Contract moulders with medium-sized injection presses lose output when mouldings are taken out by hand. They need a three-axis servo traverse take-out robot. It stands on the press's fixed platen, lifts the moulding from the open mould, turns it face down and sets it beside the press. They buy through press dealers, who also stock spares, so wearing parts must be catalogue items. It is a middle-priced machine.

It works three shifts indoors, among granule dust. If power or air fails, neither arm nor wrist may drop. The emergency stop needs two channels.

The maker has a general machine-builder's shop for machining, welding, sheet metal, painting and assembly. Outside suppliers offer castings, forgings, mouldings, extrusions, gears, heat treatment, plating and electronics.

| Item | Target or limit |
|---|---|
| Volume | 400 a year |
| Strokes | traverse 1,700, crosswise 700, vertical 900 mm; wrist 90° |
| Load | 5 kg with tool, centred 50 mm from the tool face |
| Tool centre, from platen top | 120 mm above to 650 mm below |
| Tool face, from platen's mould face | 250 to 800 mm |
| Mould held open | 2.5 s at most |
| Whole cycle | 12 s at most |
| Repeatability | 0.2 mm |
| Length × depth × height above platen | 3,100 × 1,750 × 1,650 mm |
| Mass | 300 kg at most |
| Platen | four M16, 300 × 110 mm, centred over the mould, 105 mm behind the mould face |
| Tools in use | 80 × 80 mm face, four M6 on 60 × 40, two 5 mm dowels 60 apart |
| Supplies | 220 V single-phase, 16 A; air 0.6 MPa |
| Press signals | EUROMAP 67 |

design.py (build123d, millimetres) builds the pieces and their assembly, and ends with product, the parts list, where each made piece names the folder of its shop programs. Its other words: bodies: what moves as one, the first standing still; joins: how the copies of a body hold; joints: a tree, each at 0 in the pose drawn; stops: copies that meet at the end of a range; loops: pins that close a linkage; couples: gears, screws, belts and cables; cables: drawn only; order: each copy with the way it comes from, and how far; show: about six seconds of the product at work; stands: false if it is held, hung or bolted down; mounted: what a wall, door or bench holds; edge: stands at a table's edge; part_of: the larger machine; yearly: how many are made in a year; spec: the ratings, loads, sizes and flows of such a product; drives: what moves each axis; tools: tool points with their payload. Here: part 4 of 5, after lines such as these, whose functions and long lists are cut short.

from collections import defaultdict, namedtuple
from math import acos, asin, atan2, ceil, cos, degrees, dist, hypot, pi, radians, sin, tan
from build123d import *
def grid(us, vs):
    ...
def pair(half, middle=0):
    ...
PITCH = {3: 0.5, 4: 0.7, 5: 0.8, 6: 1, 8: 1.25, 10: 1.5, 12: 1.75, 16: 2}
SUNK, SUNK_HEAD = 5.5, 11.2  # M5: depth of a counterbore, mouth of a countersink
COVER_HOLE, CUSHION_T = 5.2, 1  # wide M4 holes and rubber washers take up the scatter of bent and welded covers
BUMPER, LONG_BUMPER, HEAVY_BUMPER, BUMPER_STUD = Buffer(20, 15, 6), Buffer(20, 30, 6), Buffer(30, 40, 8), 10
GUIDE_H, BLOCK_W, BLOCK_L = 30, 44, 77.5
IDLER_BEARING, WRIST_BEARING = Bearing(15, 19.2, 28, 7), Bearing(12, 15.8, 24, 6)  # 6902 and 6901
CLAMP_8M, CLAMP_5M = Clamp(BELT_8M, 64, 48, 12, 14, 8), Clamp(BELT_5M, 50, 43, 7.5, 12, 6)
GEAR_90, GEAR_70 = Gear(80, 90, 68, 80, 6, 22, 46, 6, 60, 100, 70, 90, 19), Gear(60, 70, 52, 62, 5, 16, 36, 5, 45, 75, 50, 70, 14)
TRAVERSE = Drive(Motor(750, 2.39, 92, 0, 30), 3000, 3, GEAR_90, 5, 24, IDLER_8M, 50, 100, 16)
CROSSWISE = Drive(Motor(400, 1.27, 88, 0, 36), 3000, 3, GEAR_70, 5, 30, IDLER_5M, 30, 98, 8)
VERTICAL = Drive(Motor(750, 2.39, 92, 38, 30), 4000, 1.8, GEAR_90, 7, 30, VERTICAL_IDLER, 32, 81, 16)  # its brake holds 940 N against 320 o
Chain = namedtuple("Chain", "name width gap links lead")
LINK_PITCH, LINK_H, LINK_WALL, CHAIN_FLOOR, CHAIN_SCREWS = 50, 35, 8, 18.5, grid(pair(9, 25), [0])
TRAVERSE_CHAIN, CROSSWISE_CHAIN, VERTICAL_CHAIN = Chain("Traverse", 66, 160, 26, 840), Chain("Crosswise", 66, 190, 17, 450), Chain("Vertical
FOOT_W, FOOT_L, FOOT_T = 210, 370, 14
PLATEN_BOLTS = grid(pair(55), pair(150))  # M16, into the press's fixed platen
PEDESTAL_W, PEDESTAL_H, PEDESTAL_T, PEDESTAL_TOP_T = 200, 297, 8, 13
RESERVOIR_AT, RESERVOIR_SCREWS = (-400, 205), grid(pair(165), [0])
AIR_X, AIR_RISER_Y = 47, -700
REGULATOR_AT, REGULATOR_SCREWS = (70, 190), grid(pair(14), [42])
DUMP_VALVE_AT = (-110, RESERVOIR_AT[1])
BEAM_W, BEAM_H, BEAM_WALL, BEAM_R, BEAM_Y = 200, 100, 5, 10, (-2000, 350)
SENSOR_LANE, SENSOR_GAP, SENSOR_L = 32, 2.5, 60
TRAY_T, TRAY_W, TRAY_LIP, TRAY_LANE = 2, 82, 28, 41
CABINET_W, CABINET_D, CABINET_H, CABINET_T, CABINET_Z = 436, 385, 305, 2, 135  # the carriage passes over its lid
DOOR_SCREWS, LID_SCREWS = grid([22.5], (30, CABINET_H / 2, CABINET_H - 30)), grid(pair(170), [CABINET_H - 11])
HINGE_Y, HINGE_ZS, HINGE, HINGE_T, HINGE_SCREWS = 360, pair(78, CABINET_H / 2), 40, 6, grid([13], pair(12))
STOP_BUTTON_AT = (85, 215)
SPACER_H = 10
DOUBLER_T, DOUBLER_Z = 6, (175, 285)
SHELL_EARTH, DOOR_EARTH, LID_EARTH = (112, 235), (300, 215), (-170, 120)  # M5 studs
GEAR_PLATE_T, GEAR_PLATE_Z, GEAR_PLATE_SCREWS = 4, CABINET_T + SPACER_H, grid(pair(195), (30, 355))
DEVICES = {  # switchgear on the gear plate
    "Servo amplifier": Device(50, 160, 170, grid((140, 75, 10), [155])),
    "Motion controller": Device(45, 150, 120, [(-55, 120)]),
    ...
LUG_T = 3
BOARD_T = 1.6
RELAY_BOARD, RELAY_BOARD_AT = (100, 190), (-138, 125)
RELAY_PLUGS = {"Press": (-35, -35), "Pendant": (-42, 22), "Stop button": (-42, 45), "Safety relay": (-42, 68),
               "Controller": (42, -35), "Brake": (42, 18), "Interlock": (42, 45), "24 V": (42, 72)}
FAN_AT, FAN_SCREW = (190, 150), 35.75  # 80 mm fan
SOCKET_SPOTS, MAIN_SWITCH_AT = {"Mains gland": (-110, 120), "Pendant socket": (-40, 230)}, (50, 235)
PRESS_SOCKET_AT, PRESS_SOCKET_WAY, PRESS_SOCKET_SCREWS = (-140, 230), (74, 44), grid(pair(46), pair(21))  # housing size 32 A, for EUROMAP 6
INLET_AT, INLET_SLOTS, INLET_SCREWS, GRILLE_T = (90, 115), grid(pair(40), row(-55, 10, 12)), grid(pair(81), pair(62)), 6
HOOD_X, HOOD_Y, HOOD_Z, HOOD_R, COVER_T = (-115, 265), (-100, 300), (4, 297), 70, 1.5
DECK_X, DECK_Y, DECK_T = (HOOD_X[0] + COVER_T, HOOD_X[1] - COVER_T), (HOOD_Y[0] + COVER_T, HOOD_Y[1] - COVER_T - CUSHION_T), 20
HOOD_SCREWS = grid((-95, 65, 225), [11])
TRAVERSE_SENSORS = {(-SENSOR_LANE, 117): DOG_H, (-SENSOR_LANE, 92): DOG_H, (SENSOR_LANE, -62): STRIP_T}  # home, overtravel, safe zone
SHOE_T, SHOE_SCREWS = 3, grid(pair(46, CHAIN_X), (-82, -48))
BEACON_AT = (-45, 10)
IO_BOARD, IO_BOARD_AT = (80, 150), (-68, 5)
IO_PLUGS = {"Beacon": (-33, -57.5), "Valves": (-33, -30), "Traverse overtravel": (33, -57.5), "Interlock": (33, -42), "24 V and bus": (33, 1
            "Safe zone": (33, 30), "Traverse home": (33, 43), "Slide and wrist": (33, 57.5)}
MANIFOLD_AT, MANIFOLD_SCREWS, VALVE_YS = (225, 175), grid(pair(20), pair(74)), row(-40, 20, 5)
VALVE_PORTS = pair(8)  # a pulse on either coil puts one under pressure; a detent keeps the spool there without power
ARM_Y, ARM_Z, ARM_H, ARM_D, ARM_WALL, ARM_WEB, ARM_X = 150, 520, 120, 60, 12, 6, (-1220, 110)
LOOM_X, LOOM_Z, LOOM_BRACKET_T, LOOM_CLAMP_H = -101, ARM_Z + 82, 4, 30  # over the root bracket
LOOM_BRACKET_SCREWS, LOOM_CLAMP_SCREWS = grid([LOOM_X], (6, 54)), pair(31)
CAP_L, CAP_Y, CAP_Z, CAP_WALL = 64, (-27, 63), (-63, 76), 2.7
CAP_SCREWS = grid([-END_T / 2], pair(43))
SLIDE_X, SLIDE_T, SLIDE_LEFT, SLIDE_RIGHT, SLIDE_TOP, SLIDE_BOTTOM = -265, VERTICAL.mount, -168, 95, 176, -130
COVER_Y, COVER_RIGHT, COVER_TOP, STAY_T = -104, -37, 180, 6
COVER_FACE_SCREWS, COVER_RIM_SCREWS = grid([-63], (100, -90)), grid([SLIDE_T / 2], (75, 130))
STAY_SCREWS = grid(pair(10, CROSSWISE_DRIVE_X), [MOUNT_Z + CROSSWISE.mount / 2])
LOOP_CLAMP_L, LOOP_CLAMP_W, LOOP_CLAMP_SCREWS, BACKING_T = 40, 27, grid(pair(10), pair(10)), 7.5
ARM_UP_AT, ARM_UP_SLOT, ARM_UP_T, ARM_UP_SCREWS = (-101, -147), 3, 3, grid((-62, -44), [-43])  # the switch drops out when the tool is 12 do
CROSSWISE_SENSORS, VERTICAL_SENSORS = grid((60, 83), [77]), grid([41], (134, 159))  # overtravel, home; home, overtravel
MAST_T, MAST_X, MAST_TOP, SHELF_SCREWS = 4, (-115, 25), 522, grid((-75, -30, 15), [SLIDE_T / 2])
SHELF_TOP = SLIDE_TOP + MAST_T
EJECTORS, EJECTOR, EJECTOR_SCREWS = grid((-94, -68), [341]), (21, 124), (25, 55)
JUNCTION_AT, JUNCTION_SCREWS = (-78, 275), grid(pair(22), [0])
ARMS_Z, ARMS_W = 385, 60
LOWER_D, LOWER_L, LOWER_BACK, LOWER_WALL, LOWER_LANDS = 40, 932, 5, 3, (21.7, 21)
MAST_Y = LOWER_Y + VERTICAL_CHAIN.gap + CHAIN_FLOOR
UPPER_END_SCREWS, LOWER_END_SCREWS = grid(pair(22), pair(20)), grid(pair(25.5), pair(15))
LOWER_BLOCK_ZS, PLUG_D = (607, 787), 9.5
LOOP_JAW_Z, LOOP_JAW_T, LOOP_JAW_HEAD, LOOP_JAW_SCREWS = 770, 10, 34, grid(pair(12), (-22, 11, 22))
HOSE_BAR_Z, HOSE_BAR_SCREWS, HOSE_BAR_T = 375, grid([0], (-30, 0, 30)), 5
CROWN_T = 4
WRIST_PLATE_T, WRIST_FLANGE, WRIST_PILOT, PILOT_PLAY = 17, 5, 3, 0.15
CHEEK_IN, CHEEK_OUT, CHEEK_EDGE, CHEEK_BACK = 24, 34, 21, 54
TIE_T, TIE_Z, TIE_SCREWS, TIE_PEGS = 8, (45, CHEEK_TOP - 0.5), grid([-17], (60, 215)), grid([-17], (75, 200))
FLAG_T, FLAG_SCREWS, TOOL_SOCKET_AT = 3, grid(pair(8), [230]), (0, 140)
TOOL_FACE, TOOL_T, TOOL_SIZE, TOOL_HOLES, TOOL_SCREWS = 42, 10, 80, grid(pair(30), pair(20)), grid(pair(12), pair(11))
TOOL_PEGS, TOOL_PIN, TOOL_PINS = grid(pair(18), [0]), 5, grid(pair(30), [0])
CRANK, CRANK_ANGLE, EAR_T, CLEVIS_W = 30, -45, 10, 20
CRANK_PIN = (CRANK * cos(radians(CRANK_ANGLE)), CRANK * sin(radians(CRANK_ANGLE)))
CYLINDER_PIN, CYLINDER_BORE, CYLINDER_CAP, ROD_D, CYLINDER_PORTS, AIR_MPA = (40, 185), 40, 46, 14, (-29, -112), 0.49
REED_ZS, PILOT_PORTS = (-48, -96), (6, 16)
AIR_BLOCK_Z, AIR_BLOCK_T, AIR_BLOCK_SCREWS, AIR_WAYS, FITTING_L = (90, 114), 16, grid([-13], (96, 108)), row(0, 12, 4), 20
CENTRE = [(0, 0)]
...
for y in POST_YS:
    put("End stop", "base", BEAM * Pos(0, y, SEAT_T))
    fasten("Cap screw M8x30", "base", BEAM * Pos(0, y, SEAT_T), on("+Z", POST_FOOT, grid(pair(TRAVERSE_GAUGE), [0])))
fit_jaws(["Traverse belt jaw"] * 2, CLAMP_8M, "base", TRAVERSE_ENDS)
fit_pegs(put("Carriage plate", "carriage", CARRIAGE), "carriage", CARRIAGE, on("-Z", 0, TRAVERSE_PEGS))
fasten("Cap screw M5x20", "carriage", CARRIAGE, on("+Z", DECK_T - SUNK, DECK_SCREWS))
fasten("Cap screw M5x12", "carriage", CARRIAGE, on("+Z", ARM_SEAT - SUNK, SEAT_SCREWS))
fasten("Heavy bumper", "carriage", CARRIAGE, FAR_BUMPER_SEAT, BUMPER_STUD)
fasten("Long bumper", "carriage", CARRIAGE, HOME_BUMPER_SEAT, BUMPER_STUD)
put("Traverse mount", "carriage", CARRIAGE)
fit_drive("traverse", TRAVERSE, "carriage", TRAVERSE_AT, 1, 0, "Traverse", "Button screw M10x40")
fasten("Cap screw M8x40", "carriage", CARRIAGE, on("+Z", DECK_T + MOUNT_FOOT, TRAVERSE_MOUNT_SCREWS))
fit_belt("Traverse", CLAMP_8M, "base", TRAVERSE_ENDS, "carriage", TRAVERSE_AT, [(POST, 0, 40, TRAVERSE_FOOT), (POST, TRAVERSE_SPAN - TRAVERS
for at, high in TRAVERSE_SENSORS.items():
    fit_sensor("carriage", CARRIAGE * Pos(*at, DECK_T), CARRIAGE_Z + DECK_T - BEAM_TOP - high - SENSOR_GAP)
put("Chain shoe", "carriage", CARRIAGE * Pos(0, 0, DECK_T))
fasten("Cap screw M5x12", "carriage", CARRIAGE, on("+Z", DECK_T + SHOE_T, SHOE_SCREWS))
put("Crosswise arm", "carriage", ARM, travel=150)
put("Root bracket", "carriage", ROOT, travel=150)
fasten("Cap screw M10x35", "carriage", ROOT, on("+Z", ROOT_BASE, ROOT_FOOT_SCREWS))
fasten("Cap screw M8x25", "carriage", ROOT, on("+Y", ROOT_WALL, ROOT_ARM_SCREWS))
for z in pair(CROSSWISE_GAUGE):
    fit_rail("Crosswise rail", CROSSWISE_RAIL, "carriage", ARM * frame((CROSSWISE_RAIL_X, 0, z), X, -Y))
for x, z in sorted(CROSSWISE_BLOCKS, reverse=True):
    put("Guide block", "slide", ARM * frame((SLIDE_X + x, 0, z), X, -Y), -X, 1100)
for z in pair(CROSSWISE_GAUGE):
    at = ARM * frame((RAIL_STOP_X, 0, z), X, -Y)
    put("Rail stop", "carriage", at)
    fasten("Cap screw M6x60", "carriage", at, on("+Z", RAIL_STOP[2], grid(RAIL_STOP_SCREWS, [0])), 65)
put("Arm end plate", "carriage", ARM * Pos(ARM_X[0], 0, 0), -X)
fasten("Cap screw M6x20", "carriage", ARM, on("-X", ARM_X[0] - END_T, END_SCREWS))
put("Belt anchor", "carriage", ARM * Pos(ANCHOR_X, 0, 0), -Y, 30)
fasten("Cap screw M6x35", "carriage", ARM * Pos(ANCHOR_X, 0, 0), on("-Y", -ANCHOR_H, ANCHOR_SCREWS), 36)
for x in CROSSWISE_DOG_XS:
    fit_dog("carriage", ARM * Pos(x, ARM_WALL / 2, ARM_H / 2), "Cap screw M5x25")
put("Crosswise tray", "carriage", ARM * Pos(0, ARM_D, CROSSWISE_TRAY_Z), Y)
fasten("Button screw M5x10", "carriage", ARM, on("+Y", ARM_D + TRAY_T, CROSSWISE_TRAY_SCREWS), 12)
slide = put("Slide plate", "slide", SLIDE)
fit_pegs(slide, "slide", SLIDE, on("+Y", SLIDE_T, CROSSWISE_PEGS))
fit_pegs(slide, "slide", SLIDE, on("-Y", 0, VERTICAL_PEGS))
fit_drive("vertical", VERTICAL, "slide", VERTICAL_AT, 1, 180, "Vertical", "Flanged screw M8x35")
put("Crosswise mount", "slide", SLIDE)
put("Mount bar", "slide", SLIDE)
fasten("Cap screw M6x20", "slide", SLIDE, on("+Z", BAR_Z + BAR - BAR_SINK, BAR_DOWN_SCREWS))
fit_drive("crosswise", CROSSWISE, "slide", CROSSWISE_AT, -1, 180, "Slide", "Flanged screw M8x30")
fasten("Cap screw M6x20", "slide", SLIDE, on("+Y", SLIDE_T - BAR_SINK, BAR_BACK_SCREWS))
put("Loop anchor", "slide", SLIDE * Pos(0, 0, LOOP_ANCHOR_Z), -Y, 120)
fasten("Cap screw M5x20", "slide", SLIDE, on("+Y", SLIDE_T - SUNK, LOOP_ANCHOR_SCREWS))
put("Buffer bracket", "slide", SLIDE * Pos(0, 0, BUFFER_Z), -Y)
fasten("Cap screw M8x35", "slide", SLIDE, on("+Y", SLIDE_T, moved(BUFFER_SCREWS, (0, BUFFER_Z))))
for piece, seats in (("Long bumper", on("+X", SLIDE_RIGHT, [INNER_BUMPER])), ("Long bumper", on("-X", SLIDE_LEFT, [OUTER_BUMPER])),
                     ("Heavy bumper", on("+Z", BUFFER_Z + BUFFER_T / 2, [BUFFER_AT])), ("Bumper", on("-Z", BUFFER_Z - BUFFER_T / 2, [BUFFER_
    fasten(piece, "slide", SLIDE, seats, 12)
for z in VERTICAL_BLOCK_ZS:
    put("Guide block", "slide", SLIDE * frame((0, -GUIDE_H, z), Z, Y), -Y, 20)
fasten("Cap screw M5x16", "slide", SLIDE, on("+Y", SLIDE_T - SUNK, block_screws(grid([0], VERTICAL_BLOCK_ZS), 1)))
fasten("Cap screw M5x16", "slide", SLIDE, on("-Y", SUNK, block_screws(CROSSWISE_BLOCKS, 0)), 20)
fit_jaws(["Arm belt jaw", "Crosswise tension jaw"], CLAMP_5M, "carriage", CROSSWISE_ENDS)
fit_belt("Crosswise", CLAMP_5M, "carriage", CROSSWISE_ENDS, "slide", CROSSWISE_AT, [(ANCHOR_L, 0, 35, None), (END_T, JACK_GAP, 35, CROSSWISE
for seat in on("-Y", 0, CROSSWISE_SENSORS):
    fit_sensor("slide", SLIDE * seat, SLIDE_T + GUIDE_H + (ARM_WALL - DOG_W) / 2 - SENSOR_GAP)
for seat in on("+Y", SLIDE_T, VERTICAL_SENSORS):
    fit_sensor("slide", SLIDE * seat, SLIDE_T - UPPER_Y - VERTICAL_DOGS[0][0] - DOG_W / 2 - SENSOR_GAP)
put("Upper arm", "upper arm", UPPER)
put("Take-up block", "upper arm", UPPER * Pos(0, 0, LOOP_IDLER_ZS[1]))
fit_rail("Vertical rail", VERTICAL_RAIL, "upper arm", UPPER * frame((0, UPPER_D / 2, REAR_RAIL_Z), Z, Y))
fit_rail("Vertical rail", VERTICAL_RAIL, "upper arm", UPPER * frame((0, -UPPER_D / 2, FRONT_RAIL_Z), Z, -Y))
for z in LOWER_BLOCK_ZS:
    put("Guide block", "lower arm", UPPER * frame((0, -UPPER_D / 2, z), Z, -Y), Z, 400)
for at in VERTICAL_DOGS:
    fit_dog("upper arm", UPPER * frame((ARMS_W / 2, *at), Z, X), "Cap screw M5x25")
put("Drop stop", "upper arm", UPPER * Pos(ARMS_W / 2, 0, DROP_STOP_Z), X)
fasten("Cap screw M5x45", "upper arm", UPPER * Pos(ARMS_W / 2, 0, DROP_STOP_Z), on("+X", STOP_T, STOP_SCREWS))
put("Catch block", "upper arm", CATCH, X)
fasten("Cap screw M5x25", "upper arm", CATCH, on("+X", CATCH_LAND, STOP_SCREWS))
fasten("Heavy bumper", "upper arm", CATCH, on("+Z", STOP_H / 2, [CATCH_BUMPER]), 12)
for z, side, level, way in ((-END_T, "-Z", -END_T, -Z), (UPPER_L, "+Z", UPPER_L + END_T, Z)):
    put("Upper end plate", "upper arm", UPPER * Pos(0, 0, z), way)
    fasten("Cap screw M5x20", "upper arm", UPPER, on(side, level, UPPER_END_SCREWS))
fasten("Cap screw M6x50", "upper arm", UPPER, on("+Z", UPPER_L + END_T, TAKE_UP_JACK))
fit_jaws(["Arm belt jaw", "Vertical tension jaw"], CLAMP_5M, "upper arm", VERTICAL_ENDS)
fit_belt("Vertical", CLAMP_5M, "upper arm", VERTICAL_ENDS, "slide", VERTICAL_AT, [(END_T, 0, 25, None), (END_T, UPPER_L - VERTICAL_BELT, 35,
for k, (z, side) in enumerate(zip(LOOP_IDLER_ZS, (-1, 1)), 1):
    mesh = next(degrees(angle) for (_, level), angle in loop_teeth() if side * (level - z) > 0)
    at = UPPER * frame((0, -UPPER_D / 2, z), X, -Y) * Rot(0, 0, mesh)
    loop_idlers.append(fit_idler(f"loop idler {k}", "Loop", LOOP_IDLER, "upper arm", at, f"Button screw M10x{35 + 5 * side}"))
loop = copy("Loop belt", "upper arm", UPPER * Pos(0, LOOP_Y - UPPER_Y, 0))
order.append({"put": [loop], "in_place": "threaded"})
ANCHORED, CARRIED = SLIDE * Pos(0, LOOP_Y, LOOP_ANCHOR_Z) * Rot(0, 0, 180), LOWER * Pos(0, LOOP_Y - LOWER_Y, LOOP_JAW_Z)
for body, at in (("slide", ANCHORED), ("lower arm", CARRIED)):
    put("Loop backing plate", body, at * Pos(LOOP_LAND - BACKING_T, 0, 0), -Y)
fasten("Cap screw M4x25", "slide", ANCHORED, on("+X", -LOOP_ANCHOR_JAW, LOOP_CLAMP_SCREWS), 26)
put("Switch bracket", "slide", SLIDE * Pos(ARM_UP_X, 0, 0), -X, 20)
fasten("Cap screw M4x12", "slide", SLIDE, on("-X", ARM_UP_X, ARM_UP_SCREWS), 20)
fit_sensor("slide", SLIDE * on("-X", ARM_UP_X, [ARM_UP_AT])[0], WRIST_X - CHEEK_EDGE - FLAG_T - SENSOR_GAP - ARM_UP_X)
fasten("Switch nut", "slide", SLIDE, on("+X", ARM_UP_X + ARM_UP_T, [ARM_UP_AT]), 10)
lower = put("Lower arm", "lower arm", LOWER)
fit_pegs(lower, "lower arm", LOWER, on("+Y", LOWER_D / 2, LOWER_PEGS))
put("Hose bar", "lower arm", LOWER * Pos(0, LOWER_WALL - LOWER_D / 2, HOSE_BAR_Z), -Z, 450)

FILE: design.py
fasten("Button screw M5x8", "lower arm", LOWER * Pos(0, 0, HOSE_BAR_Z), on("-Y", -LOWER_D / 2, HOSE_BAR_SCREWS))
put("Wrist plate", "lower arm", LOWER, -Z)
fasten("Cap screw M5x30", "lower arm", LOWER, on("-Z", -WRIST_PLATE_T, LOWER_END_SCREWS))

# ---- wrist, built onto the lower arm from back to front
fit_cheek("Rear", 1)
start_group()
tie = put("Wrist tie", "lower arm", WRIST)
for side, y in zip(("-Y", "+Y"), pair(CHEEK_IN)):
    fit_pegs(tie, "lower arm", WRIST, on(side, y, TIE_PEGS))
put_group("wrist tie", -Y, 60)
fasten("Cap screw M4x20", "lower arm", WRIST, on("+Y", CHEEK_OUT, TIE_SCREWS))
start_group()
flip = put("Flip block", "wrist", WRIST)
fit_pegs(flip, "wrist", WRIST, on("-X", TOOL_T - TOOL_FACE, TOOL_PEGS))
join("press", flip, *fasten("Bush", "wrist", WRIST, on("+Y", -EAR_T / 2, [CRANK_PIN])))
cylinder = [copy("Wrist cylinder", "cylinder", CYLINDER), copy("Piston rod", "piston", CYLINDER)]
step(cylinder, X, 80)
fit_pin("crank", "wrist", CRANK_PIN)
put_group("flip drive", -Y, 80)
fit_cheek("Front", -1)
fasten("Cap screw M4x20", "lower arm", WRIST, on("-Y", -CHEEK_OUT, TIE_SCREWS))
fit_pin("cylinder", "lower arm", CYLINDER_PIN)
fit_pin("wrist", "wrist", (0, 0), "Shim")
fasten("Set screw M6x10", "wrist", WRIST, on("-X", -WRIST_BEARING.bore / 2 - 10, CENTRE))
put("Tool plate", "wrist", WRIST, -X)
fasten("Cap screw M5x12", "wrist", WRIST, on("-X", SUNK - TOOL_FACE, TOOL_SCREWS))
fasten("Flow control", "cylinder", CYLINDER, CYLINDER_PORT_SEATS)
put("Switch flag", "lower arm", WRIST, -X)
fasten("Button screw M4x10", "lower arm", WRIST, on("-X", -CHEEK_EDGE - FLAG_T, FLAG_SCREWS))
put_group("lower arm", -Y, 100)
fasten("Cap screw M5x10", "lower arm", LOWER, on("-Y", LOWER_D / 2 - LOWER_BACK, block_screws(grid([0], LOWER_BLOCK_ZS), 1)))
join("snap", lower, *fasten("Hole plug", "lower arm", LOWER, on("-Y", -LOWER_D / 2, block_screws(grid([0], LOWER_BLOCK_ZS), 1))))
put("Loop jaw", "lower arm", LOWER * Pos(ARMS_W / 2, 0, LOOP_JAW_Z), X)
fasten("Cap screw M5x20", "lower arm", LOWER * Pos(ARMS_W / 2, 0, LOOP_JAW_Z), on("+X", LOOP_JAW_T, LOOP_JAW_SCREWS))
fasten("Cap screw M4x40", "lower arm", CARRIED, on("+X", ARMS_W / 2 + LOOP_JAW_HEAD, LOOP_CLAMP_SCREWS))
put("Arm crown", "lower arm", LOWER * Pos(0, 0, LOWER_L))
fasten("Cap screw M5x12", "lower arm", LOWER, on("+Z", LOWER_L + CROWN_T, LOWER_END_SCREWS))
fasten("Tool socket", "lower arm", WRIST, on("+Y", CHEEK_OUT, [TOOL_SOCKET_AT]))
AIR_BLOCK = WRIST * Pos(0, -CHEEK_OUT - AIR_BLOCK_T / 2, 0)
put("Air block", "lower arm", AIR_BLOCK, -Y)
fasten("Cap screw M4x25", "lower arm", AIR_BLOCK, on("-Y", -AIR_BLOCK_T / 2, AIR_BLOCK_SCREWS))
for side, z in zip(("-Z", "+Z"), AIR_BLOCK_Z):
    fasten("Air fitting", "lower arm", AIR_BLOCK, on(side, z, grid(AIR_WAYS, [0])), 10)
joint("cylinder swing", "hinge", "lower arm", "cylinder", CYLINDER.position, Y, range=[-4, 4])
joint("piston", "slide", "cylinder", "piston", spot(CYLINDER, 0, 0, -95), axes(CYLINDER)[2], range=[-1.3, 43.7])
loops.append({"between": ["piston", "wrist"], "at": listed(spot(WRIST, CRANK_PIN[0], 0, CRANK_PIN[1])), "axis": listed(Y)})
PUSH, PULL = (AIR_MPA * pi * (CYLINDER_BORE ** 2 - rod ** 2) / 4 for rod in (0, ROD_D))
LEAST_LEVER = 18.6  # of the rod about the flip axis, with the tool face down
# Upright it holds 14 N m against 4.6 of 5 kg at 50 from the tool face: the controller lifts with 18 m/s2 at most, so the tool stays on its stop
drives.append({"joint": "flip", "by": cylinder, "rated": round(PULL * LEAST_LEVER / 1000, 1), "peak": round(PUSH * CRANK / 1000, 1), "speed": 225, "brake": False})

# ---- mast, valves, board and chains
start_group()
join("weld", put("Mast shelf", "slide", SLIDE * Pos(0, 0, SLIDE_TOP)), put("Mast", "slide", SLIDE))
put_group("mast", Y, 100)
fasten("Cap screw M5x12", "slide", SLIDE, on("+Z", SHELF_TOP, SHELF_SCREWS))
for x, z in EJECTORS:
    put("Vacuum ejector", "slide", SLIDE * Pos(x, MAST_Y, z), -Y)
    fasten("Cap screw M4x25", "slide", SLIDE * Pos(x, MAST_Y, z), on("-Y", -EJECTOR[0], grid([0], EJECTOR_SCREWS)))
JUNCTION = SLIDE * Pos(JUNCTION_AT[0], MAST_Y + MAST_T, JUNCTION_AT[1])
put("Junction box", "slide", JUNCTION, Y)
fasten("Button screw M4x8", "slide", JUNCTION, on("+Y", LUG_T, JUNCTION_SCREWS))
MANIFOLD = CARRIAGE * Pos(*MANIFOLD_AT, DECK_T)
step([copy("Valve manifold", "carriage", MANIFOLD), *[copy("Solenoid valve", "carriage", MANIFOLD * Pos(0, y, 25)) for y in VALVE_YS]], Z, 150)
fasten("Cap screw M5x12", "carriage", MANIFOLD, on("+Z", LUG_T, MANIFOLD_SCREWS))
for k, at in enumerate(places["Solenoid valve"][1:], 2):  # vacuum and grip use one port each; the other's push-in collet holds a plug
    join("press", f"Solenoid valve-{k}", put("Port plug", "carriage", at * Pos(VALVE_PORTS[1], 0, 27)))
put("Loom bracket", "carriage", ARM * Pos(0, 0, ARM_H / 2))
fasten("Cap screw M5x12", "carriage", ARM, on("+Z", ARM_H / 2 + LOOM_BRACKET_T, LOOM_BRACKET_SCREWS))
LOOM_CLAMP = ARM * Pos(LOOM_X, ARM_D + TRAY_LANE, ARM_H / 2 + LOOM_BRACKET_T)
put("Loom clamp", "carriage", LOOM_CLAMP)
fasten("Cap screw M4x35", "carriage", LOOM_CLAMP, on("+Z", LOOM_CLAMP_H, grid([0], LOOM_CLAMP_SCREWS)))
fit_board("IO board", IO_BOARD, "carriage", CARRIAGE * Pos(*IO_BOARD_AT, DECK_T))
fit_chain(TRAVERSE_CHAIN, "base", "carriage", TRAY_T, SHOE_T, False)
fit_chain(CROSSWISE_CHAIN, "carriage", "slide", TRAY_T, MAST_T, True)
fit_chain(VERTICAL_CHAIN, "slide", "lower arm", MAST_T, CROWN_T, True)

# ---- cabinet
start_group()
shell = put("Cabinet shell", "base", CABINET)
doubler = put("Cabinet doubler", "base", CABINET * Pos(0, CABINET_T, 0), Y)
walls = [put("Cabinet frame", "base", CABINET * Pos(-CABINET_W / 2, 0, 0), -X), put("Cabinet back", "base", CABINET * Pos(CABINET_W / 2 - CABINET_T, 0, 0), X)]
join("weld", shell, doubler, *walls)
join("weld", doubler, *walls)

fit_clinched("Clinch nut", walls[0], on("+X", CABINET_T - CABINET_W / 2, DOOR_SCREWS + FRAME_HINGE_SCREWS))
fit_clinched("Clinch nut", shell, on("-Y", CABINET_D - CABINET_T, REAR_NUTS))
for side, y in (("+Y", CABINET_T), ("-Y", CABINET_D - CABINET_T)):
    fit_clinched("Clinch nut", shell, on(side, y, LID_SCREWS))
fit_clinched("Standoff", shell, on("-Z", GEAR_PLATE_Z, GEAR_PLATE_SCREWS))
put_group("cabinet", Y, 100)
fasten("Cap screw M8x16", "base", CABINET, on("+Y", CABINET_T + DOUBLER_T, CABINET_FLANGE_SCREWS))
put("Cable grommet", "base", CABINET * Pos(ENTRY_AT[0], 0, ENTRY_AT[1]), Y, 20)
put("Gear plate", "base", CABINET * Pos(0, 0, GEAR_PLATE_Z), travel=320)
PANEL = CABINET * Pos(0, 0, GEAR_PLATE_Z + GEAR_PLATE_T)
fasten("Button screw M4x10", "base", PANEL, on("+Z", 0, GEAR_PLATE_SCREWS))
for name, device in DEVICES.items():
    for at in device.places:
        put(name, "base", PANEL * Pos(*at), travel=320)
        fasten("Button screw M4x8", "base", PANEL * Pos(*at), on("+Z", LUG_T, device_screws(device)))
fit_board("Relay board", RELAY_BOARD, "base", PANEL * Pos(*RELAY_BOARD_AT))
put("Fan", "base", CABINET * on("-X", CABINET_W / 2 - CABINET_T, [FAN_AT])[0], Z, 220)
FAN_SCREWS = moved(grid(pair(FAN_SCREW), pair(FAN_SCREW)), FAN_AT)
fasten("Button screw M4x35", "base", CABINET, on("+X", CABINET_W / 2, FAN_SCREWS))
fasten("Fan nut", "base", CABINET, on("-X", CABINET_W / 2 - CABINET_T - 25, FAN_SCREWS), 9)
fit_earth(shell, *on("-Y", CABINET_D, [SHELL_EARTH]))
for name, at in SOCKET_SPOTS.items():
    fit_panel_part(name, "base", CABINET * on("+Y", CABINET_D, [at])[0], CABINET_T)
fit_panel_part("Main switch", "base", CABINET * on("+Y", CABINET_D, [MAIN_SWITCH_AT])[0], CABINET_T, "Panel nut M22")
for piece, at, thick, screws in (("Press socket", PRESS_SOCKET_AT, 4, PRESS_SOCKET_SCREWS), ("Filter grille", INLET_AT, GRILLE_T, INLET_SCREWS)):
    seat = CABINET * on("+Y", CABINET_D, [at])[0]
    put(piece, "base", seat)
    fasten("Button screw M4x12", "base", seat, on("+Z", thick, screws))
DOOR_X = -CABINET_W / 2 - CABINET_T
start_group()
door = put("Cabinet door", "base", CABINET * Pos(DOOR_X, 0, 0))
fit_clinched("Clinch nut", door, on("+X", -CABINET_W / 2, DOOR_HINGE_SCREWS))
fit_earth(door, *on("+X", DOOR_X, [DOOR_EARTH]))
put_group("door", -X, 30)
for seat in on("-X", -CABINET_W / 2, grid([HINGE_Y], HINGE_ZS)):
    step([copy(f"Hinge {leaf} leaf", "base", CABINET * seat) for leaf in ("frame", "door")], -X, 20)
    fasten("Button screw M4x12", "base", CABINET * seat, on("+Z", HINGE_T, [(side * x, y) for side in (-1, 1) for x, y in HINGE_SCREWS]))
fasten("Button screw M4x8", "base", CABINET, on("-X", DOOR_X, DOOR_SCREWS))
fit_panel_part("Stop button", "base", CABINET * on("-X", DOOR_X, [STOP_BUTTON_AT])[0], CABINET_T, "Panel nut M22")
fasten("Rubber washer", "base", CABINET, on("+Y", CABINET_D, LID_SCREWS), 12)
start_group()
fit_earth(put("Cabinet lid", "base", CABINET), *on("-Z", CABINET_H + 2 * CABINET_T, [LID_EARTH]))
put_group("lid", Z, 30)
for side, y in (("-Y", -CABINET_T), ("+Y", CABINET_D + CUSHION_T + CABINET_T)):
    fasten("Button screw M4x8", "base", CABINET, on(side, y, LID_SCREWS), 12)

# ---- covers: TIG corner welds, dressed
fasten("Rubber washer", "carriage", CARRIAGE, on("+Y", DECK_Y[1], HOOD_SCREWS), 12)
start_group()
join("weld", put("Hood", "carriage", CARRIAGE),
     put("Hood front wall", "carriage", CARRIAGE * Pos(HOOD_X[0], 0, 0), -X), put("Hood rear wall", "carriage", CARRIAGE * Pos(DECK_X[1], 0, 0), X))
BEACON = CARRIAGE * Pos(*BEACON_AT, HOOD_Z[1])
step([copy("Beacon base", "carriage", BEACON), copy("Beacon dome", "carriage", BEACON * Pos(0, 0, DOME_SEAT))], Z, 30)
put("Panel nut M20", "carriage", BEACON * Pos(0, 0, -COVER_T) * Rot(180, 0, 0), travel=20)
put_group("hood", Z, 320)
for side, y in zip(("-Y", "+Y"), HOOD_Y):
    fasten("Button screw M4x10", "carriage", CARRIAGE, on(side, y, HOOD_SCREWS), 12)
put("Cover stay", "slide", SLIDE * Pos(0, STAY_Y, 0), -Y)
fasten("Countersunk screw M4x12", "slide", SLIDE, on("-Y", STAY_Y, STAY_SCREWS))
start_group()
join("weld", put("Cover rim", "slide", SLIDE), put("Cover face", "slide", SLIDE * Pos(0, COVER_Y, 0), -Y))
put_group("slide cover", -Y, 150)
fasten("Button screw M4x8", "slide", SLIDE, on("-Y", COVER_Y, COVER_FACE_SCREWS))
fasten("Button screw M4x10", "slide", SLIDE, on("-X", SLIDE_LEFT - COVER_T, COVER_RIM_SCREWS))
put("Tip cap", "carriage", ARM * Pos(ARM_X[0], 0, 0), -X, 80)
fasten("Button screw M4x10", "carriage", ARM * Pos(ARM_X[0], 0, 0), on("+Y", CAP_Y[1], CAP_SCREWS))

# ---- onto the press
for x, y in PLATEN_BOLTS:
    order.append({"put": [copy("Platen bolt", "base", Pos(x, y, FOOT_T))], "path": [[0, 0, 45], [0, y, 0]]})


# ================================================================ cables and tubes
BLACK, GREY, RED, BLUE = "black rubber", "#55585c plastic", "#e0304a plastic", "#3048b8 plastic"


def lay(across, finish, *stretches):
    """A cable from stretches: (body, corners), which it rounds, or (chain, lane), which it follows link by link."""
    through = []
    for carrier, course in stretches:
        if isinstance(carrier, Chain):
            lanes_of[carrier].append((course, across))
            through += [[link_name(carrier, k), listed(spot(at, LINK_PITCH / 2, course[1], course[0])), listed(axes(at)[0])] for k, at in enumerate(link_places(carrier))]
            continue
        corners = [Vector(corner) for corner in course]
        last = len(corners) - 2
        for k, (a, b) in enumerate(zip(corners, corners[1:])):
            way, length = (b - a).normalized(), (b - a).length
            ease = min(3.5 * across, length / 2 if 0 < k < last else length)
            marks = sorted({round(ease * (k > 0), 2), round(length - ease * (k < last), 2)})
            through += [[carrier, listed(a + way * mark), listed(way)] for mark in marks]
    cables.append({"d": across, "finish": finish, "through": through})


def inlet(chain, lane):
    return spot(CHAIN_AT[chain], -LINK_PITCH / 2, lane[1], lane[0])


def outlet(chain, lane):
    return spot(CHAIN_AT[chain], -chain.lead - LINK_PITCH / 2, chain.gap - lane[1], lane[0])


def terminal(name, end, aside=0, k=0):
    device = DEVICES[name]
    return spot(PANEL * Pos(*device.places[k]), aside, end * (device.l / 2 - 14), device.h)


def relay_plug(use):
    return spot(places["Relay board"][0], *RELAY_PLUGS[use], BOARD_T)


def io_plug(use):
    return spot(places["IO board"][0], *IO_PLUGS[use], BOARD_T)


def over(a, b, z):
    """Up from a, across at a height and down to b."""
    return [a, (a.X, a.Y, z), (b.X, b.Y, z), b]


def from_cabinet(start, lane, z):
    end = inlet(TRAVERSE_CHAIN, lane)
    return [("base", [*over(start, Vector(end.X, CABINET.position.Y + 45 - lane[1], end.Z), z), end]), (TRAVERSE_CHAIN, lane)]


def riser(lane, z):
    """Out of the traverse chain, and up through the carriage plate behind the motor."""
    start = outlet(TRAVERSE_CHAIN, lane)
    return [start, Vector(start.X, 105 + lane[1], start.Z), Vector(start.X, 105 + lane[1], z)]


def along_arm(x, lane):
    end = inlet(CROSSWISE_CHAIN, lane)
    return [(x, end.Y, LOOM_Z + lane[1]), (HOOD_X[0] - 45, end.Y, LOOM_Z + lane[1]), (HOOD_X[0] - 160, end.Y, end.Z), end]


def onto_slide(lane, x):
    start = outlet(CROSSWISE_CHAIN, lane)
    return [start, Vector(SLIDE_X + x, start.Y, start.Z)]


def up_mast(lane, z):
    end = inlet(VERTICAL_CHAIN, lane)
    return [(end.X, end.Y, ARM_Z + z), end]


def down_arm(lane, z):
    start = outlet(VERTICAL_CHAIN, lane)
    return [start, Vector(start.X, start.Y, WRIST.position.Z + z)]


# Motor power (with the brake's pair on the vertical axis) and encoders; power lies on one side of each chain
for amplifier, (title, drive, lanes, arm_lanes) in enumerate((
        ("Traverse", TRAVERSE, [(-18, -5.5), (18, -5.5)], None),
        ("Crosswise", CROSSWISE, [(-18, 5.5), (18, 5.5)], [(-19.5, -5.5), (10, -5.5)]),
        ("Vertical", VERTICAL, [(-6, 5.5), (6, 5.5)], [(-10, -5.5), (19, -5.5)]))):
    for k, (across, finish) in enumerate(((8, BLACK), (6, GREY))):
        socket = spot(places[f"{title} motor"][0], *motor_sockets(drive)[1 - k])
        feed = from_cabinet(terminal("Servo amplifier", -1, 12 - 24 * k, amplifier), lanes[k], 360 + 20 * amplifier + 10 * k)
        if not arm_lanes:
            lay(across, finish, *feed, ("carriage", [*riser(lanes[k], LOOM_Z + 10 + 10 * k), (socket.X, socket.Y, LOOM_Z + 10 + 10 * k), socket]))
            continue
        lane = arm_lanes[k]
        rise = riser(lanes[k], LOOM_Z + lane[1])
        if drive is CROSSWISE:
            last = [*onto_slide(lane, 10 + 10 * k), spot(SLIDE, 10 + 10 * k, 13 - 10 * k, socket.Z - ARM_Z), socket + Y * (41 - 10 * k), socket]
        else:
            last = [*onto_slide(lane, 55 - 12 * k), (SLIDE_X + 55 - 12 * k, socket.Y, socket.Z), socket]
        lay(across, finish, *feed, ("carriage", rise + along_arm(rise[0].X, lane)), (CROSSWISE_CHAIN, lane), ("slide", last))

# 24 V with the bus, and the interlock, to the carriage's board; from it to the valves, the beacon and the sensors
for across, start, lane, use, rise in ((7, terminal("Motion controller", -1, 12), (6, -5.5), "24 V and bus", 30), (5, relay_plug("Interlock"), (12, 0), "Interlock", 38)):
    lay(across, GREY, *from_cabinet(start, lane, 388 + rise), ("carriage", riser(lane, 0)[:2] + over(riser(lane, 0)[1], io_plug(use), LOOM_Z + rise)[1:]))
lay(6, GREY, ("carriage", over(io_plug("Valves"), spot(MANIFOLD, 0, 58, 33), LOOM_Z + 55)))
lay(3.5, GREY, ("carriage", over(io_plug("Beacon"), spot(BEACON, 0, 0, -16), LOOM_Z + 75)))
switches = places["Proximity switch"]
for use, rise, at in zip(("Traverse home", "Traverse overtravel", "Safe zone"), (56, 32, 66), switches):
    lay(4, BLACK, ("carriage", over(spot(at, 0, 0, SENSOR_L), io_plug(use), ARM_Z + rise)))
SIGNAL_LANE, WRIST_LANE, signals = (0.5, -5.5), (-7.5, -1), io_plug("Slide and wrist")
lay(7, GREY, ("carriage", [signals, (signals.X, signals.Y, LOOM_Z + SIGNAL_LANE[1]), *along_arm(signals.X, SIGNAL_LANE)]), (CROSSWISE_CHAIN, SIGNAL_LANE),
    ("slide", [*onto_slide(SIGNAL_LANE, 30), spot(JUNCTION, 108, 70, -28), spot(JUNCTION, 0, 70, -28), spot(JUNCTION, 0, 24, -28)]))
for k, at in enumerate(switches[len(TRAVERSE_SENSORS):]):
    tail, port = spot(at, 0, 0, SENSOR_L), spot(JUNCTION, 0, 24, 30 - 9 * k)
    if k < len(CROSSWISE_SENSORS):  # round the buffer bracket
        bend = Vector(SLIDE_X + 107, tail.Y - 20 + 5 * k, tail.Z)
        way = [(tail.X, bend.Y, tail.Z), bend, (bend.X, bend.Y, port.Z), (bend.X, port.Y + 22, port.Z), port + Y * 22]
    elif at is switches[-1]:  # up inside the cover
        way = [spot(SLIDE, *point) for point in ((-122, *ARM_UP_AT), (-122, -50, ARM_UP_AT[1]), (-88, -50, ARM_UP_AT[1]), (-96, -50, -32), (-135, -50, 20), (-135, -50, 166),
                                                 (-135, -14, 166), (-101, -14, 166), (-101, -14, 200), (-101, 22, 200), (-32, 22, 200), (-32, 96, 200))]
        way += [Vector(way[-1].X, way[-1].Y, port.Z), Vector(port.X, way[-1].Y, port.Z)]
    else:
        bend = Vector(tail.X, port.Y + 36 - 5 * k, tail.Z)
        way = [bend, (bend.X, bend.Y, port.Z), (port.X, bend.Y, port.Z)]
    lay(4, BLACK, ("slide", [tail, *way, port]))
socket = spot(places["Tool socket"][0], 0, 0, -10)
lay(5, BLACK, ("slide", [spot(JUNCTION, 0, 24, -16), spot(JUNCTION, 0, 50, -16), spot(JUNCTION, 70, 50, -16), *up_mast(WRIST_LANE, JUNCTION_AT[1] - 16)]), (VERTICAL_CHAIN, WRIST_LANE),
    ("lower arm", [*down_arm(WRIST_LANE, 215), socket - Y * CHEEK_IN, socket]))
for k, at in enumerate(places["Vacuum ejector"]):  # vacuum sensors
    start, port = spot(at, 0, -3, 0), spot(JUNCTION, 16, 18 - 8 * k, -24 - 8 * k)
    lay(3, BLACK, ("slide", [start, (start.X, start.Y, port.Z), (SLIDE_X - 34, start.Y, port.Z), (SLIDE_X - 34, port.Y, port.Z), port]))
for side, z in zip((-1, 1), REED_ZS):  # the cylinder's reed switches join the wrist's cable at the tool socket
    lay(2.5, BLACK, ("cylinder", [spot(CYLINDER, -CYLINDER_CAP / 2 - 1.5, 3 * side, z), spot(CYLINDER, -CYLINDER_CAP / 2 - 3, 7 * side, z)]),
        ("lower arm", [socket + Vector(3 * side, y, -3) for y in (-10, 0)]))
SWITCH_LANE = inlet(TRAVERSE_CHAIN, (-12, 0))
gauge, entry = Vector(PEDESTAL_W / 2 + 75, REGULATOR_AT[0] + 17, REGULATOR_AT[1]), Vector(SWITCH_LANE.X, BEAM_Y[1] - 8, SWITCH_LANE.Z)
lay(3, BLACK, ("base", [gauge, (gauge.X, 200, gauge.Z), (entry.X, entry.Y, gauge.Z), entry, *over(entry + Y * 63, terminal("Motion controller", -1), 432)]))  # pressure sensor

# Air: regulator, check and dump valve, reservoir, manifold; then two flip, two vacuum and two grip tubes
AIR = PEDESTAL_W / 2 + AIR_X
lay(10, BLUE, ("base", [(AIR, REGULATOR_AT[0] - 10, REGULATOR_AT[1]), (AIR, 20, REGULATOR_AT[1]), (AIR, -50, DUMP_VALVE_AT[1]), (AIR, DUMP_VALVE_AT[0] + 20, DUMP_VALVE_AT[1])]))
lay(10, BLUE, ("base", [(AIR, DUMP_VALVE_AT[0] - 20, DUMP_VALVE_AT[1]), (AIR, RESERVOIR_AT[0] + 148, RESERVOIR_AT[1])]))
lay(10, BLUE, ("base", [(AIR, REGULATOR_AT[0] + 80, REGULATOR_AT[1]), (AIR, REGULATOR_AT[0] + 10, REGULATOR_AT[1])]))  # from the shop's line
AIR_LANE = (TRAY_LANE - AIR_X, -5.5)
hose, port = outlet(TRAVERSE_CHAIN, AIR_LANE), spot(MANIFOLD, 0, -45, 14)
lay(10, BLUE, ("base", [(AIR, RESERVOIR_AT[0] - 148, RESERVOIR_AT[1]), (AIR, AIR_RISER_Y, RESERVOIR_AT[1]), (AIR, AIR_RISER_Y, inlet(TRAVERSE_CHAIN, AIR_LANE).Z), inlet(TRAVERSE_CHAIN, AIR_LANE)]),
    (TRAVERSE_CHAIN, AIR_LANE), ("carriage", [hose, *over(riser(AIR_LANE, 0)[1], spot(MANIFOLD, 0, -58, 15), ARM_Z + 45)]))
for k, (lane, finish) in enumerate((((0, 5.5), RED), ((7.5, 5.5), BLUE), ((0, -7.5), BLUE), ((-7.5, -7.5), BLUE), ((0, -1), RED), ((7.5, -1), RED))):
    arm_lane = (8 * k - 20, 5.5)
    port = spot(places["Solenoid valve"][max(k - 1, 0)], VALVE_PORTS[k == 0], 0, 19)
    feed = [("carriage", [port, (port.X, port.Y, LOOM_Z + arm_lane[1]), *along_arm(port.X + port.Y - inlet(CROSSWISE_CHAIN, arm_lane).Y - 30 * (k == 0), arm_lane)]), (CROSSWISE_CHAIN, arm_lane)]
    turn, level = onto_slide(arm_lane, 5 + 7 * k), 216 + 7 * k
    if k in (2, 3):
        supply, vacuum = (spot(places["Vacuum ejector"][k - 2], x, -EJECTOR[0] / 2, 10) for x in pair(5))
        lay(6, finish, *feed, ("slide", [*turn, (SLIDE_X - 22, supply.Y, ARM_Z + level), (supply.X, supply.Y, ARM_Z + level), supply]))
        feed = [("slide", [vacuum, (vacuum.X, vacuum.Y, ARM_Z + level + 28), *up_mast(lane, level + 28)])]
    else:
        feed.append(("slide", turn + up_mast(lane, level)))
    drop = down_arm(lane, 212 + lane[0] / 1.2)
    if k < 2:
        control = places["Flow control"][k]
        out = Vector(WRIST.position.X + 71 + 28 * k, drop[1].Y, drop[1].Z)
        lay(6, finish, *feed, (VERTICAL_CHAIN, lane), ("lower arm", [*drop, out, out - Z * (22 + 45 * k)]), ("cylinder", [spot(control, 0, 19, 8), spot(control, 0, 8, 8)]))
    else:
        end = spot(AIR_BLOCK, AIR_WAYS[k - 2], 0, AIR_BLOCK_Z[1] + 7)
        out = Vector(WRIST.position.X + 72 + 2 * k, drop[1].Y, drop[1].Z)
        lay(6, finish, *feed, (VERTICAL_CHAIN, lane), ("lower arm", [*drop, out, (out.X, end.Y - 2, end.Z + 82 - 7 * k), (end.X, end.Y, end.Z + 76 - 7 * k), end]))
for k, finish in enumerate((RED, BLUE)):  # each feed of the cylinder opens the other port's check valve
    tap, pilot, reach = places["Flow control"][k], places["Flow control"][1 - k], 26 + 5 * k
    lay(4, finish, ("cylinder", [*[spot(tap, x, 0, PILOT_PORTS[0]) for x in (7, reach)], *[spot(pilot, x, 0, PILOT_PORTS[1]) for x in (reach, 7)]]))

# Inside the cabinet
TRUNK = CABINET_Z + 215
gland, pendant, press, isolator, button = (places[name][0] for name in (*SOCKET_SPOTS, "Press socket", "Main switch", "Stop button"))
lay(9, BLACK, ("base", [spot(gland, 0, 0, 60), spot(gland, 0, 0, -80), spot(isolator, 5, 0, -80), spot(isolator, 5, 0, -16)]))
for k, (across, a, b) in enumerate([
        (8, terminal("Circuit breaker", -1), terminal("Mains filter", 1)),
        (8, terminal("Mains filter", -1, -8), terminal("Contactor", -1, -8)),
        (8, terminal("Mains filter", -1, 8), terminal("Power supply", 1)),
        (8, terminal("Contactor", 1, -8), terminal("Contactor", 1, -8, 1)),
        *[(8, terminal("Contactor", -1, 14 - 9 * n, 1), terminal("Servo amplifier", 1, -16, n)) for n in range(3)],
        *[(5, terminal("Motion controller", 1, 15 - 8 * n), terminal("Servo amplifier", 1, -5, n)) for n in range(3)],
        *[(6, terminal("Servo amplifier", 1, 5, n), terminal("Servo amplifier", 1, 15, n + 1)) for n in range(2)],  # common DC bus
        (6, terminal("Servo amplifier", 1, 15), terminal("Braking resistor", 1)),
        (4, terminal("Power supply", -1, 10), terminal("Motion controller", 1, -9)),
        (4, terminal("Power supply", -1, -10), relay_plug("24 V")),
        (7, terminal("Motion controller", -1, -12), relay_plug("Controller")),
        (6, relay_plug("Safety relay"), terminal("Safety relay", -1)),
        *[(4, terminal("Safety relay", 1, 8 - 16 * n), terminal("Contactor", 1, 10, n)) for n in range(2)],  # coil and mirror contact
        (4, relay_plug("Brake"), terminal("Servo amplifier", -1, 0, 2))]):
    lay(across, GREY, ("base", over(a, b, TRUNK - 20 + 5 * k)))
for side, finish in ((-2, RED), (2, BLACK)):
    lay(1.5, finish, ("base", over(terminal("Power supply", -1, side), spot(places["Fan"][0], 0, -40, 12 - side), TRUNK + 82 + side)))
for across, at, aside, deep, end in ((6, button, 0, 40, relay_plug("Stop button")), (9, isolator, -5, 45, terminal("Circuit breaker", 1, 12)), (9, press, 0, 60, relay_plug("Press")),
                                     (5, pendant, 4, 60, terminal("Motion controller", 1, -16)), (6, pendant, -4, 60, relay_plug("Pendant"))):
    bend = spot(at, aside, 0, -deep)
    lay(across, GREY, ("base", [spot(at, aside, 0, -16), bend, (end.X, end.Y, bend.Z), end]))

# Protective earth: from the mains cable to its own terminal block, and from there to box, door and lid
EARTH = "#8fb52a plastic"
first = terminal("Earth terminal block", 1, 10)
lay(3.5, EARTH, ("base", [gland.position, spot(gland, 0, 0, -30), spot(gland, 0, 0, -30) + Z * 40, (first.X, first.Y, gland.position.Z + 40), first]))
for at, (end, aside) in zip(places["Ring terminal"], ((1, -10), (-1, -10), (-1, 10))):
    start, lug, near = terminal("Earth terminal block", end, aside), spot(at, 20, 0, 3), spot(at, 40, 0, 3)
    loop_out = near + axes(at)[2] * 30
    lay(3.5, EARTH, ("base", [start, (start.X, start.Y, min(loop_out.Z, TRUNK)), loop_out, near, lug]))

# ================================================================ list of pieces
STEEL, SHEET, C45, ALLOY, PROFILE = "mild steel S235", "steel DC01", "steel C45", "aluminium 6061-T6", "aluminium 6063-T6"
WHITE, ZINC, BLACKENED, ANODISED, GUNMETAL, NYLON = "#f1f1f6 paint", "zinc steel", "blackened steel", "aluminium", "#6d6d74 anodised aluminium", "#232326 plastic"


def made(folder, material, finish, **more):
    return {"folder": folder, "material": material, "finish": finish, **more}


def bought(name, material, finish, **more):
    return {"bought": name, "material": material, "finish": finish, **more}

def threads(seats, size, length, male=False, pitch=None):
    return [{"male": male, "d": size, "pitch": pitch or PITCH[size], "from": listed(seat.position), "to": listed(spot(seat, 0, 0, -length))} for seat in seats]


def stud(size, length, pitch=None):
    return threads(on("+Z", 0, CENTRE), size, length, True, pitch)


def reducer_threads(gear):
    return threads(on("+Z", 0, bolt_circle(gear.circle)), gear.screw, 12) + threads(on("-Z", -gear.length, bolt_circle(gear.motor_circle)), 5, 14)


def stock_pulley(drive):
    belt, outside = drive.idler.belt, tip_radius(drive)
    return bought(f"toothed pulley HTD {drive.teeth}-{belt.pitch}M-{belt.width}, bore {drive.gear.shaft} H7 with keyway", ALLOY, ANODISED, threads=threads(pulley_screw(drive, outside), 6, outside - drive.gear.shaft / 2))


def stock_bumper(buffer):
    return bought(f"cellular polyurethane buffer {buffer.d} x {buffer.high} with M{buffer.stud} stud", "TPU", "black rubber", threads=stud(buffer.stud, BUMPER_STUD))


def stock_flanged_screw(size, length):
    return bought(f"flanged button screw ISO 7380-2, M{size}x{length}, 10.9", "bolt steel 23MnB4", BLACKENED, threads=stud(size, length))


def copies(piece, shape):
    return [at * shape for at in places[piece]]


pieces = {
    "Foot plate": made("foot_plate", STEEL, WHITE),
    "Pedestal web": made("pedestal_web", STEEL, WHITE),
    "Pedestal front": made("pedestal_front", STEEL, WHITE),
    "Pedestal rear": made("pedestal_rear", STEEL, WHITE),
    "Pedestal rib": made("pedestal_rib", STEEL, WHITE),
    "Pedestal top": made("pedestal_top", STEEL, WHITE),
    "Beam": made("beam", STEEL, WHITE),
    "Beam pad": made("beam_pad", STEEL, WHITE),
    "Rail seat": made("rail_seat", STEEL, WHITE),
    "Beam flange": made("beam_flange", STEEL, WHITE),
    "Sensor dog": made("sensor_dog", STEEL, ZINC),
    "Long dog": made("long_dog", STEEL, ZINC),
    "Zone strip": made("zone_strip", STEEL, ZINC),
    "Traverse tray": made("traverse_tray", SHEET, WHITE),
    "End stop": made("end_stop", STEEL, ZINC),
    "Traverse belt jaw": made("traverse_belt_jaw", ALLOY, ANODISED),
    "Traverse belt block": made("traverse_belt_block", ALLOY, ANODISED, threads=threads(jack_seat(CLAMP_8M), CLAMP_8M.jack, 26)),
    "Carriage plate": made("carriage_plate", ALLOY, ANODISED, threads=threads(on("+Z", DECK_T, TRAVERSE_SENSORS), 12, DECK_T, pitch=1)),
    "Traverse mount": made("traverse_mount", ALLOY, ANODISED),
    "Traverse idler": made("traverse_idler", ALLOY, ANODISED),
    "Traverse axle": made("traverse_axle", C45, BLACKENED),
    "Chain shoe": made("chain_shoe", SHEET, ZINC),
    "Crosswise arm": made("crosswise_arm", PROFILE, WHITE),
    "Root bracket": made("root_bracket", "aluminium A356", WHITE),
    "Rail stop": made("rail_stop", STEEL, BLACKENED),
    "Arm end plate": made("arm_end_plate", ALLOY, ANODISED),
    "Belt anchor": made("belt_anchor", ALLOY, ANODISED),
    "Crosswise tray": made("crosswise_tray", SHEET, WHITE),
    "Slide plate": made("slide_plate", ALLOY, ANODISED, threads=threads(on("-Y", 0, CROSSWISE_SENSORS + VERTICAL_SENSORS), 12, SLIDE_T, pitch=1)),
    "Slide idler": made("slide_idler", ALLOY, ANODISED),
    "Vertical idler": made("vertical_idler", ALLOY, ANODISED),
    "Slide axle": made("slide_axle", C45, BLACKENED),
    "Crosswise mount": made("crosswise_mount", STEEL, ZINC),
    "Mount bar": made("mount_bar", ALLOY, ANODISED),
    "Loop anchor": made("loop_anchor", ALLOY, ANODISED),
    "Buffer bracket": made("buffer_bracket", ALLOY, ANODISED),
    "Arm belt jaw": made("arm_belt_jaw", ALLOY, ANODISED),
    "Crosswise tension jaw": made("crosswise_tension_jaw", ALLOY, ANODISED),
    "Vertical tension jaw": made("vertical_tension_jaw", ALLOY, ANODISED),
    "Arm belt block": made("arm_belt_block", ALLOY, ANODISED, threads=threads(jack_seat(CLAMP_5M), CLAMP_5M.jack, 26)),
    "Upper arm": made("upper_arm", PROFILE, ANODISED),
    "Take-up block": made("take_up_block", STEEL, ZINC),
    "Drop stop": made("drop_stop", ALLOY, ANODISED),
    "Catch block": made("catch_block", ALLOY, ANODISED),
    "Upper end plate": made("upper_end_plate", ALLOY, ANODISED),
    "Loop axle": made("loop_axle", C45, BLACKENED),
    "Loop backing plate": made("loop_backing_plate", STEEL, ZINC),
    "Switch bracket": made("switch_bracket", SHEET, BLACKENED),
    "Lower arm": made("lower_arm", PROFILE, WHITE),
    "Hose bar": made("hose_bar", STEEL, ZINC),
    "Wrist plate": made("wrist_plate", ALLOY, ANODISED),
    "Wrist tie": made("wrist_tie", ALLOY, GUNMETAL),
    "Switch flag": made("switch_flag", SHEET, ZINC),
    "Front cheek": made("front_cheek", ALLOY, GUNMETAL, threads=threads(stop_screws(-1), 5, 15)),
    "Rear cheek": made("rear_cheek", ALLOY, GUNMETAL, threads=threads(stop_screws(1), 5, 15) + threads(on("+Y", CHEEK_OUT, [TOOL_SOCKET_AT]), 12, CHEEK_OUT - CHEEK_IN, pitch=1)),
    "Flip block": made("flip_block", ALLOY, GUNMETAL),
    "Crank pin": bought("ground pin 8 x 28 with two clip grooves", C45, "steel"),
    "Cylinder pin": bought("ground pin 8 x 76 with two clip grooves", C45, "steel"),
    "Wrist pin": bought("ground pin 12 x 78 with two clip grooves", C45, "steel"),
    "Tool plate": made("tool_plate", ALLOY, GUNMETAL),
    "Loop jaw": made("loop_jaw", ALLOY, ANODISED),
    "Arm crown": made("arm_crown", STEEL, WHITE),
    "Air block": made("air_block", ALLOY, ANODISED),
    "Mast shelf": made("mast_shelf", STEEL, WHITE),
    "Mast": made("mast", STEEL, WHITE),
    "Loom bracket": made("loom_bracket", STEEL, ZINC),
    "IO board": made("io_board", "FR4", "#1f6b3a plastic"),
    "Cabinet shell": made("cabinet_shell", SHEET, WHITE),
    "Cabinet doubler": made("cabinet_doubler", STEEL, WHITE),
    "Cabinet frame": made("cabinet_frame", SHEET, WHITE),
    "Cabinet back": made("cabinet_back", SHEET, WHITE),
    "Gear plate": made("gear_plate", STEEL, ZINC),
    "Relay board": made("relay_board", "FR4", "#1f6b3a plastic"),
    "Cabinet door": made("cabinet_door", SHEET, WHITE),
    "Cabinet lid": made("cabinet_lid", SHEET, WHITE),
    "Hood": made("hood", SHEET, WHITE),
    "Hood front wall": made("hood_front_wall", SHEET, WHITE),
    "Hood rear wall": made("hood_rear_wall", SHEET, WHITE),
    "Cover stay": made("cover_stay", STEEL, ZINC),
    "Cover rim": made("cover_rim", SHEET, WHITE),
    "Cover face": made("cover_face", SHEET, WHITE),
    "Tip cap": made("tip_cap", "ABS", "#f1f1f6 plastic"),
    "Dowel": {"bought": "ISO2338 10x24"},
    "Small dowel": {"bought": "ISO2338 4x16"},
    "Air reservoir": bought("air reservoir 1.3 l, 1 MPa", STEEL, WHITE, grams=2200),
    "Filter regulator": bought("filter regulator G1/4 with gauge and 24 V pressure sensor, set to 0.49 MPa", ALLOY, ANODISED, grams=380),
    "Dump valve": bought("lockable shut-off and dump valve G1/4 with inlet check valve", ALLOY, ANODISED, grams=300),
    "Traverse rail": bought("linear guide rail HGR20 x 2250", "bearing steel 100Cr6", "steel"),
    "Guide block": bought("linear guide ball block HGH20CA", "bearing steel 100Cr6", "steel", grams=300, threads=threads(on("+Z", GUIDE_H, block_screws(CENTRE, 0)), 5, 6.5)),
    "Hose grommet": bought("edge grommet 22 x 50", "rubber EPDM", "black rubber"),
    "Traverse belt": bought("open toothed belt HTD 8M-30, high-flex steel cord, traverse length", "TPU", "#d8d5cc plastic"),
    "Traverse belt wrap": bought("open toothed belt HTD 8M-30, high-flex steel cord, traverse length", "TPU", "#d8d5cc plastic"),
    "Lock nut M8": {"bought": "ISO4035 M8"},
    "Long bumper": stock_bumper(LONG_BUMPER),
    "Bumper": stock_bumper(BUMPER),
    "Heavy bumper": stock_bumper(HEAVY_BUMPER),
    "Traverse reducer": bought("planetary reducer size 90, 5:1, 1900 N radial", STEEL, ANODISED, grams=2150, threads=reducer_threads(GEAR_90)),
    "Traverse reducer input": bought("planetary reducer size 90, 5:1, 1900 N radial", C45, "steel", grams=300, threads=threads(collar_screw(GEAR_90, -0.75), 4, 8)),
    "Traverse reducer output": bought("planetary reducer size 90, 5:1, 1900 N radial", C45, "steel", grams=600),
    "Key 6": bought("parallel key DIN 6885 B 6x6x20", C45, "steel"),
    "Traverse pulley": stock_pulley(TRAVERSE),
    "Traverse motor": bought("AC servo motor 220 V 750 W, 2.39 N m, 17-bit encoder", ALLOY, "#2b2b2d paint", grams=1900),
    "Traverse rotor": bought("AC servo motor 220 V 750 W, 2.39 N m, 17-bit encoder", C45, "steel", grams=650),
    "Idler bearing outer ring": {"bought": "BEARING 6902"},
    "Idler bearing inner ring": {"bought": "BEARING 6902"},
    "Proximity switch": bought("inductive proximity sensor M12x1, 24 V PNP, 4 mm", "brass C360", "nickel", grams=28, threads=threads(on("-Z", 0, CENTRE), 12, SENSOR_L - 3, True, 1)),
    "Switch nut": {"bought": "ISO4035 M12x1"},
    "Crosswise rail": bought("linear guide rail HGR20 x 1050", "bearing steel 100Cr6", "steel"),
    "Vertical reducer": bought("planetary reducer size 90, 7:1, 1900 N radial", STEEL, ANODISED, grams=2150, threads=reducer_threads(GEAR_90)),
    "Vertical reducer input": bought("planetary reducer size 90, 7:1, 1900 N radial", C45, "steel", grams=300, threads=threads(collar_screw(GEAR_90, -0.75), 4, 8)),
    "Vertical reducer output": bought("planetary reducer size 90, 7:1, 1900 N radial", C45, "steel", grams=600),
    "Vertical motor": bought("AC servo motor 220 V 750 W, 2.39 N m, 17-bit encoder, brake 3.2 N m", ALLOY, "#2b2b2d paint", grams=2600),
    "Vertical rotor": bought("AC servo motor 220 V 750 W, 2.39 N m, 17-bit encoder, brake 3.2 N m", C45, "steel", grams=700),
    "Vertical pulley": stock_pulley(VERTICAL),
    "Flanged screw M8x35": stock_flanged_screw(8, 35),
    "Crosswise reducer": bought("planetary reducer size 70, 5:1, 1050 N radial", STEEL, ANODISED, grams=1100, threads=reducer_threads(GEAR_70)),
    "Crosswise reducer input": bought("planetary reducer size 70, 5:1, 1050 N radial", C45, "steel", grams=130, threads=threads(collar_screw(GEAR_70, -0.75), 4, 8)),
    "Crosswise reducer output": bought("planetary reducer size 70, 5:1, 1050 N radial", C45, "steel", grams=270),
    "Key 5": bought("parallel key DIN 6885 B 5x5x20", C45, "steel"),
    "Crosswise pulley": stock_pulley(CROSSWISE),
    "Crosswise motor": bought("AC servo motor 220 V 400 W, 1.27 N m, 17-bit encoder", ALLOY, "#2b2b2d paint", grams=1000),
    "Crosswise rotor": bought("AC servo motor 220 V 400 W, 1.27 N m, 17-bit encoder", C45, "steel", grams=340),
    "Flanged screw M8x30": stock_flanged_screw(8, 30),
    "Flanged screw M5x20": stock_flanged_screw(5, 20),
    "Flanged screw M6x20": stock_flanged_screw(6, 20),
    "Crosswise belt": bought("open toothed belt HTD 5M-25, glass cord, crosswise length", "rubber CR", NYLON),
    "Crosswise belt wrap": bought("open toothed belt HTD 5M-25, glass cord, crosswise length", "rubber CR", NYLON),
    "Lock nut M6": {"bought": "ISO4035 M6"},
    "Vertical rail": bought("linear guide rail HGR20 x 760", "bearing steel 100Cr6", "steel"),
    "Vertical belt": bought("open toothed belt HTD 5M-25, high-flex steel cord, vertical length", "TPU", NYLON),
    "Vertical belt wrap": bought("open toothed belt HTD 5M-25, high-flex steel cord, vertical length", "TPU", NYLON),
    "Loop idler": bought("flanged toothed idler pulley HTD 40-5M-15, bored for two 6902", ALLOY, ANODISED),
    "Loop belt": bought("endless toothed belt HTD 1895-5M-15, glass cord", "rubber CR", NYLON),
    "Wrist bearing outer ring": {"bought": "BEARING 6901"},
    "Wrist bearing inner ring": {"bought": "BEARING 6901"},
    "Lock nut M5": {"bought": "ISO4035 M5"},
    "Wrist cylinder": bought("double-acting air cylinder 40 x 45 with adjustable cushions, clevis and two reed sensors", ALLOY, ANODISED, grams=480, threads=threads(CYLINDER_PORT_SEATS, 5, 6)),
    "Piston rod": bought("double-acting air cylinder 40 x 45 with adjustable cushions, clevis and two reed sensors", C45, "chrome", grams=230),
    "Clip 6": {"bought": "DIN6799 6"},
    "Clip 9": {"bought": "DIN6799 9"},
    "Bush": bought("PTFE-lined plain bush 8 x 10 x 10, ISO 3547", "sintered bronze", "bronze"),
    "Shim": bought("shim washer 12 x 15.5 x 1", "spring steel", "steel"),
    "Flow control": bought("one-way flow control with pilot check valve, M5 for 6 mm tube", "brass C360", "brass", threads=stud(5, 4)),
    "Hole plug": bought("hole plug 9.5", "LDPE", "#f1f1f6 plastic"),
    "Tool socket": bought("panel socket M12, 8 pins", "brass C360", "nickel", threads=stud(12, 10, 1)),
    "Air fitting": bought("push-in fitting M5 for 6 mm tube", "brass C360", RED, threads=stud(5, 4)),
    "Vacuum ejector": bought("vacuum ejector with silencer and 24 V vacuum sensor", ALLOY, "#2b2b2d paint", grams=110),
    "Junction box": bought("sensor junction box, 8 ways", "PA6-GF30", GREY, grams=90),
    "Valve manifold": bought("valve island, five detented 5/2 double-solenoid valves 24 V 1 W", ALLOY, ANODISED, grams=400),
    "Solenoid valve": bought("valve island, five detented 5/2 double-solenoid valves 24 V 1 W", ALLOY, GREY, grams=110),
    "Port plug": bought("blanking plug for a 6 mm push-in port", "PA6", RED),
    "Loom clamp": bought("rubber-lined stacking cable clamp, 11 ways", ALLOY, ANODISED),
    "Spacer M3": bought("hexagon spacer M3 x 10, male and female", "brass C360", "brass", threads=stud(3, 6) + threads(on("+Z", SPACER_H, CENTRE), 3, 8)),
    "Traverse chain end": bought("cable chain 25 x 50, R75", "PA6-GF30", NYLON, threads=threads(on("-Y", -CHAIN_FLOOR, CHAIN_SCREWS), 5, 6)),
    "Traverse chain link": bought("cable chain 25 x 50, R75", "PA6-GF30", NYLON),
    "Traverse cable clamp": bought("split strain-relief clamp for a cable chain, 9 ways", "rubber EPDM", "black rubber"),
    "Crosswise chain end": bought("cable chain 25 x 50, R90", "PA6-GF30", NYLON, threads=threads(on("-Y", -CHAIN_FLOOR, CHAIN_SCREWS), 5, 6)),
    "Crosswise chain link": bought("cable chain 25 x 50, R90", "PA6-GF30", NYLON),
    "Crosswise cable clamp": bought("split strain-relief clamp for a cable chain, 11 ways", "rubber EPDM", "black rubber"),
    "Vertical chain end": bought("cable chain 25 x 25, R70", "PA6-GF30", NYLON, threads=threads(on("-Y", -CHAIN_FLOOR, CHAIN_SCREWS), 5, 6)),
    "Vertical chain link": bought("cable chain 25 x 25, R70", "PA6-GF30", NYLON),
    "Vertical cable clamp": bought("split strain-relief clamp for a cable chain, 7 ways", "rubber EPDM", "black rubber"),
    "Clinch nut": {"bought": "CLINCH M4"},
    "Standoff": {"bought": "STANDOFF M4x12"},
    "Cable grommet": bought("edge grommet 58 x 26", "rubber EPDM", "black rubber"),
    "Servo amplifier": bought("servo amplifier 220 V, to 750 W, 5 A, 15 A peak, with DC-bus terminals and dynamic brake", "PC-ABS V0", NYLON, grams=1200),
    "Motion controller": bought("three-axis motion controller 24 V", "PC-ABS V0", GREY, grams=700),
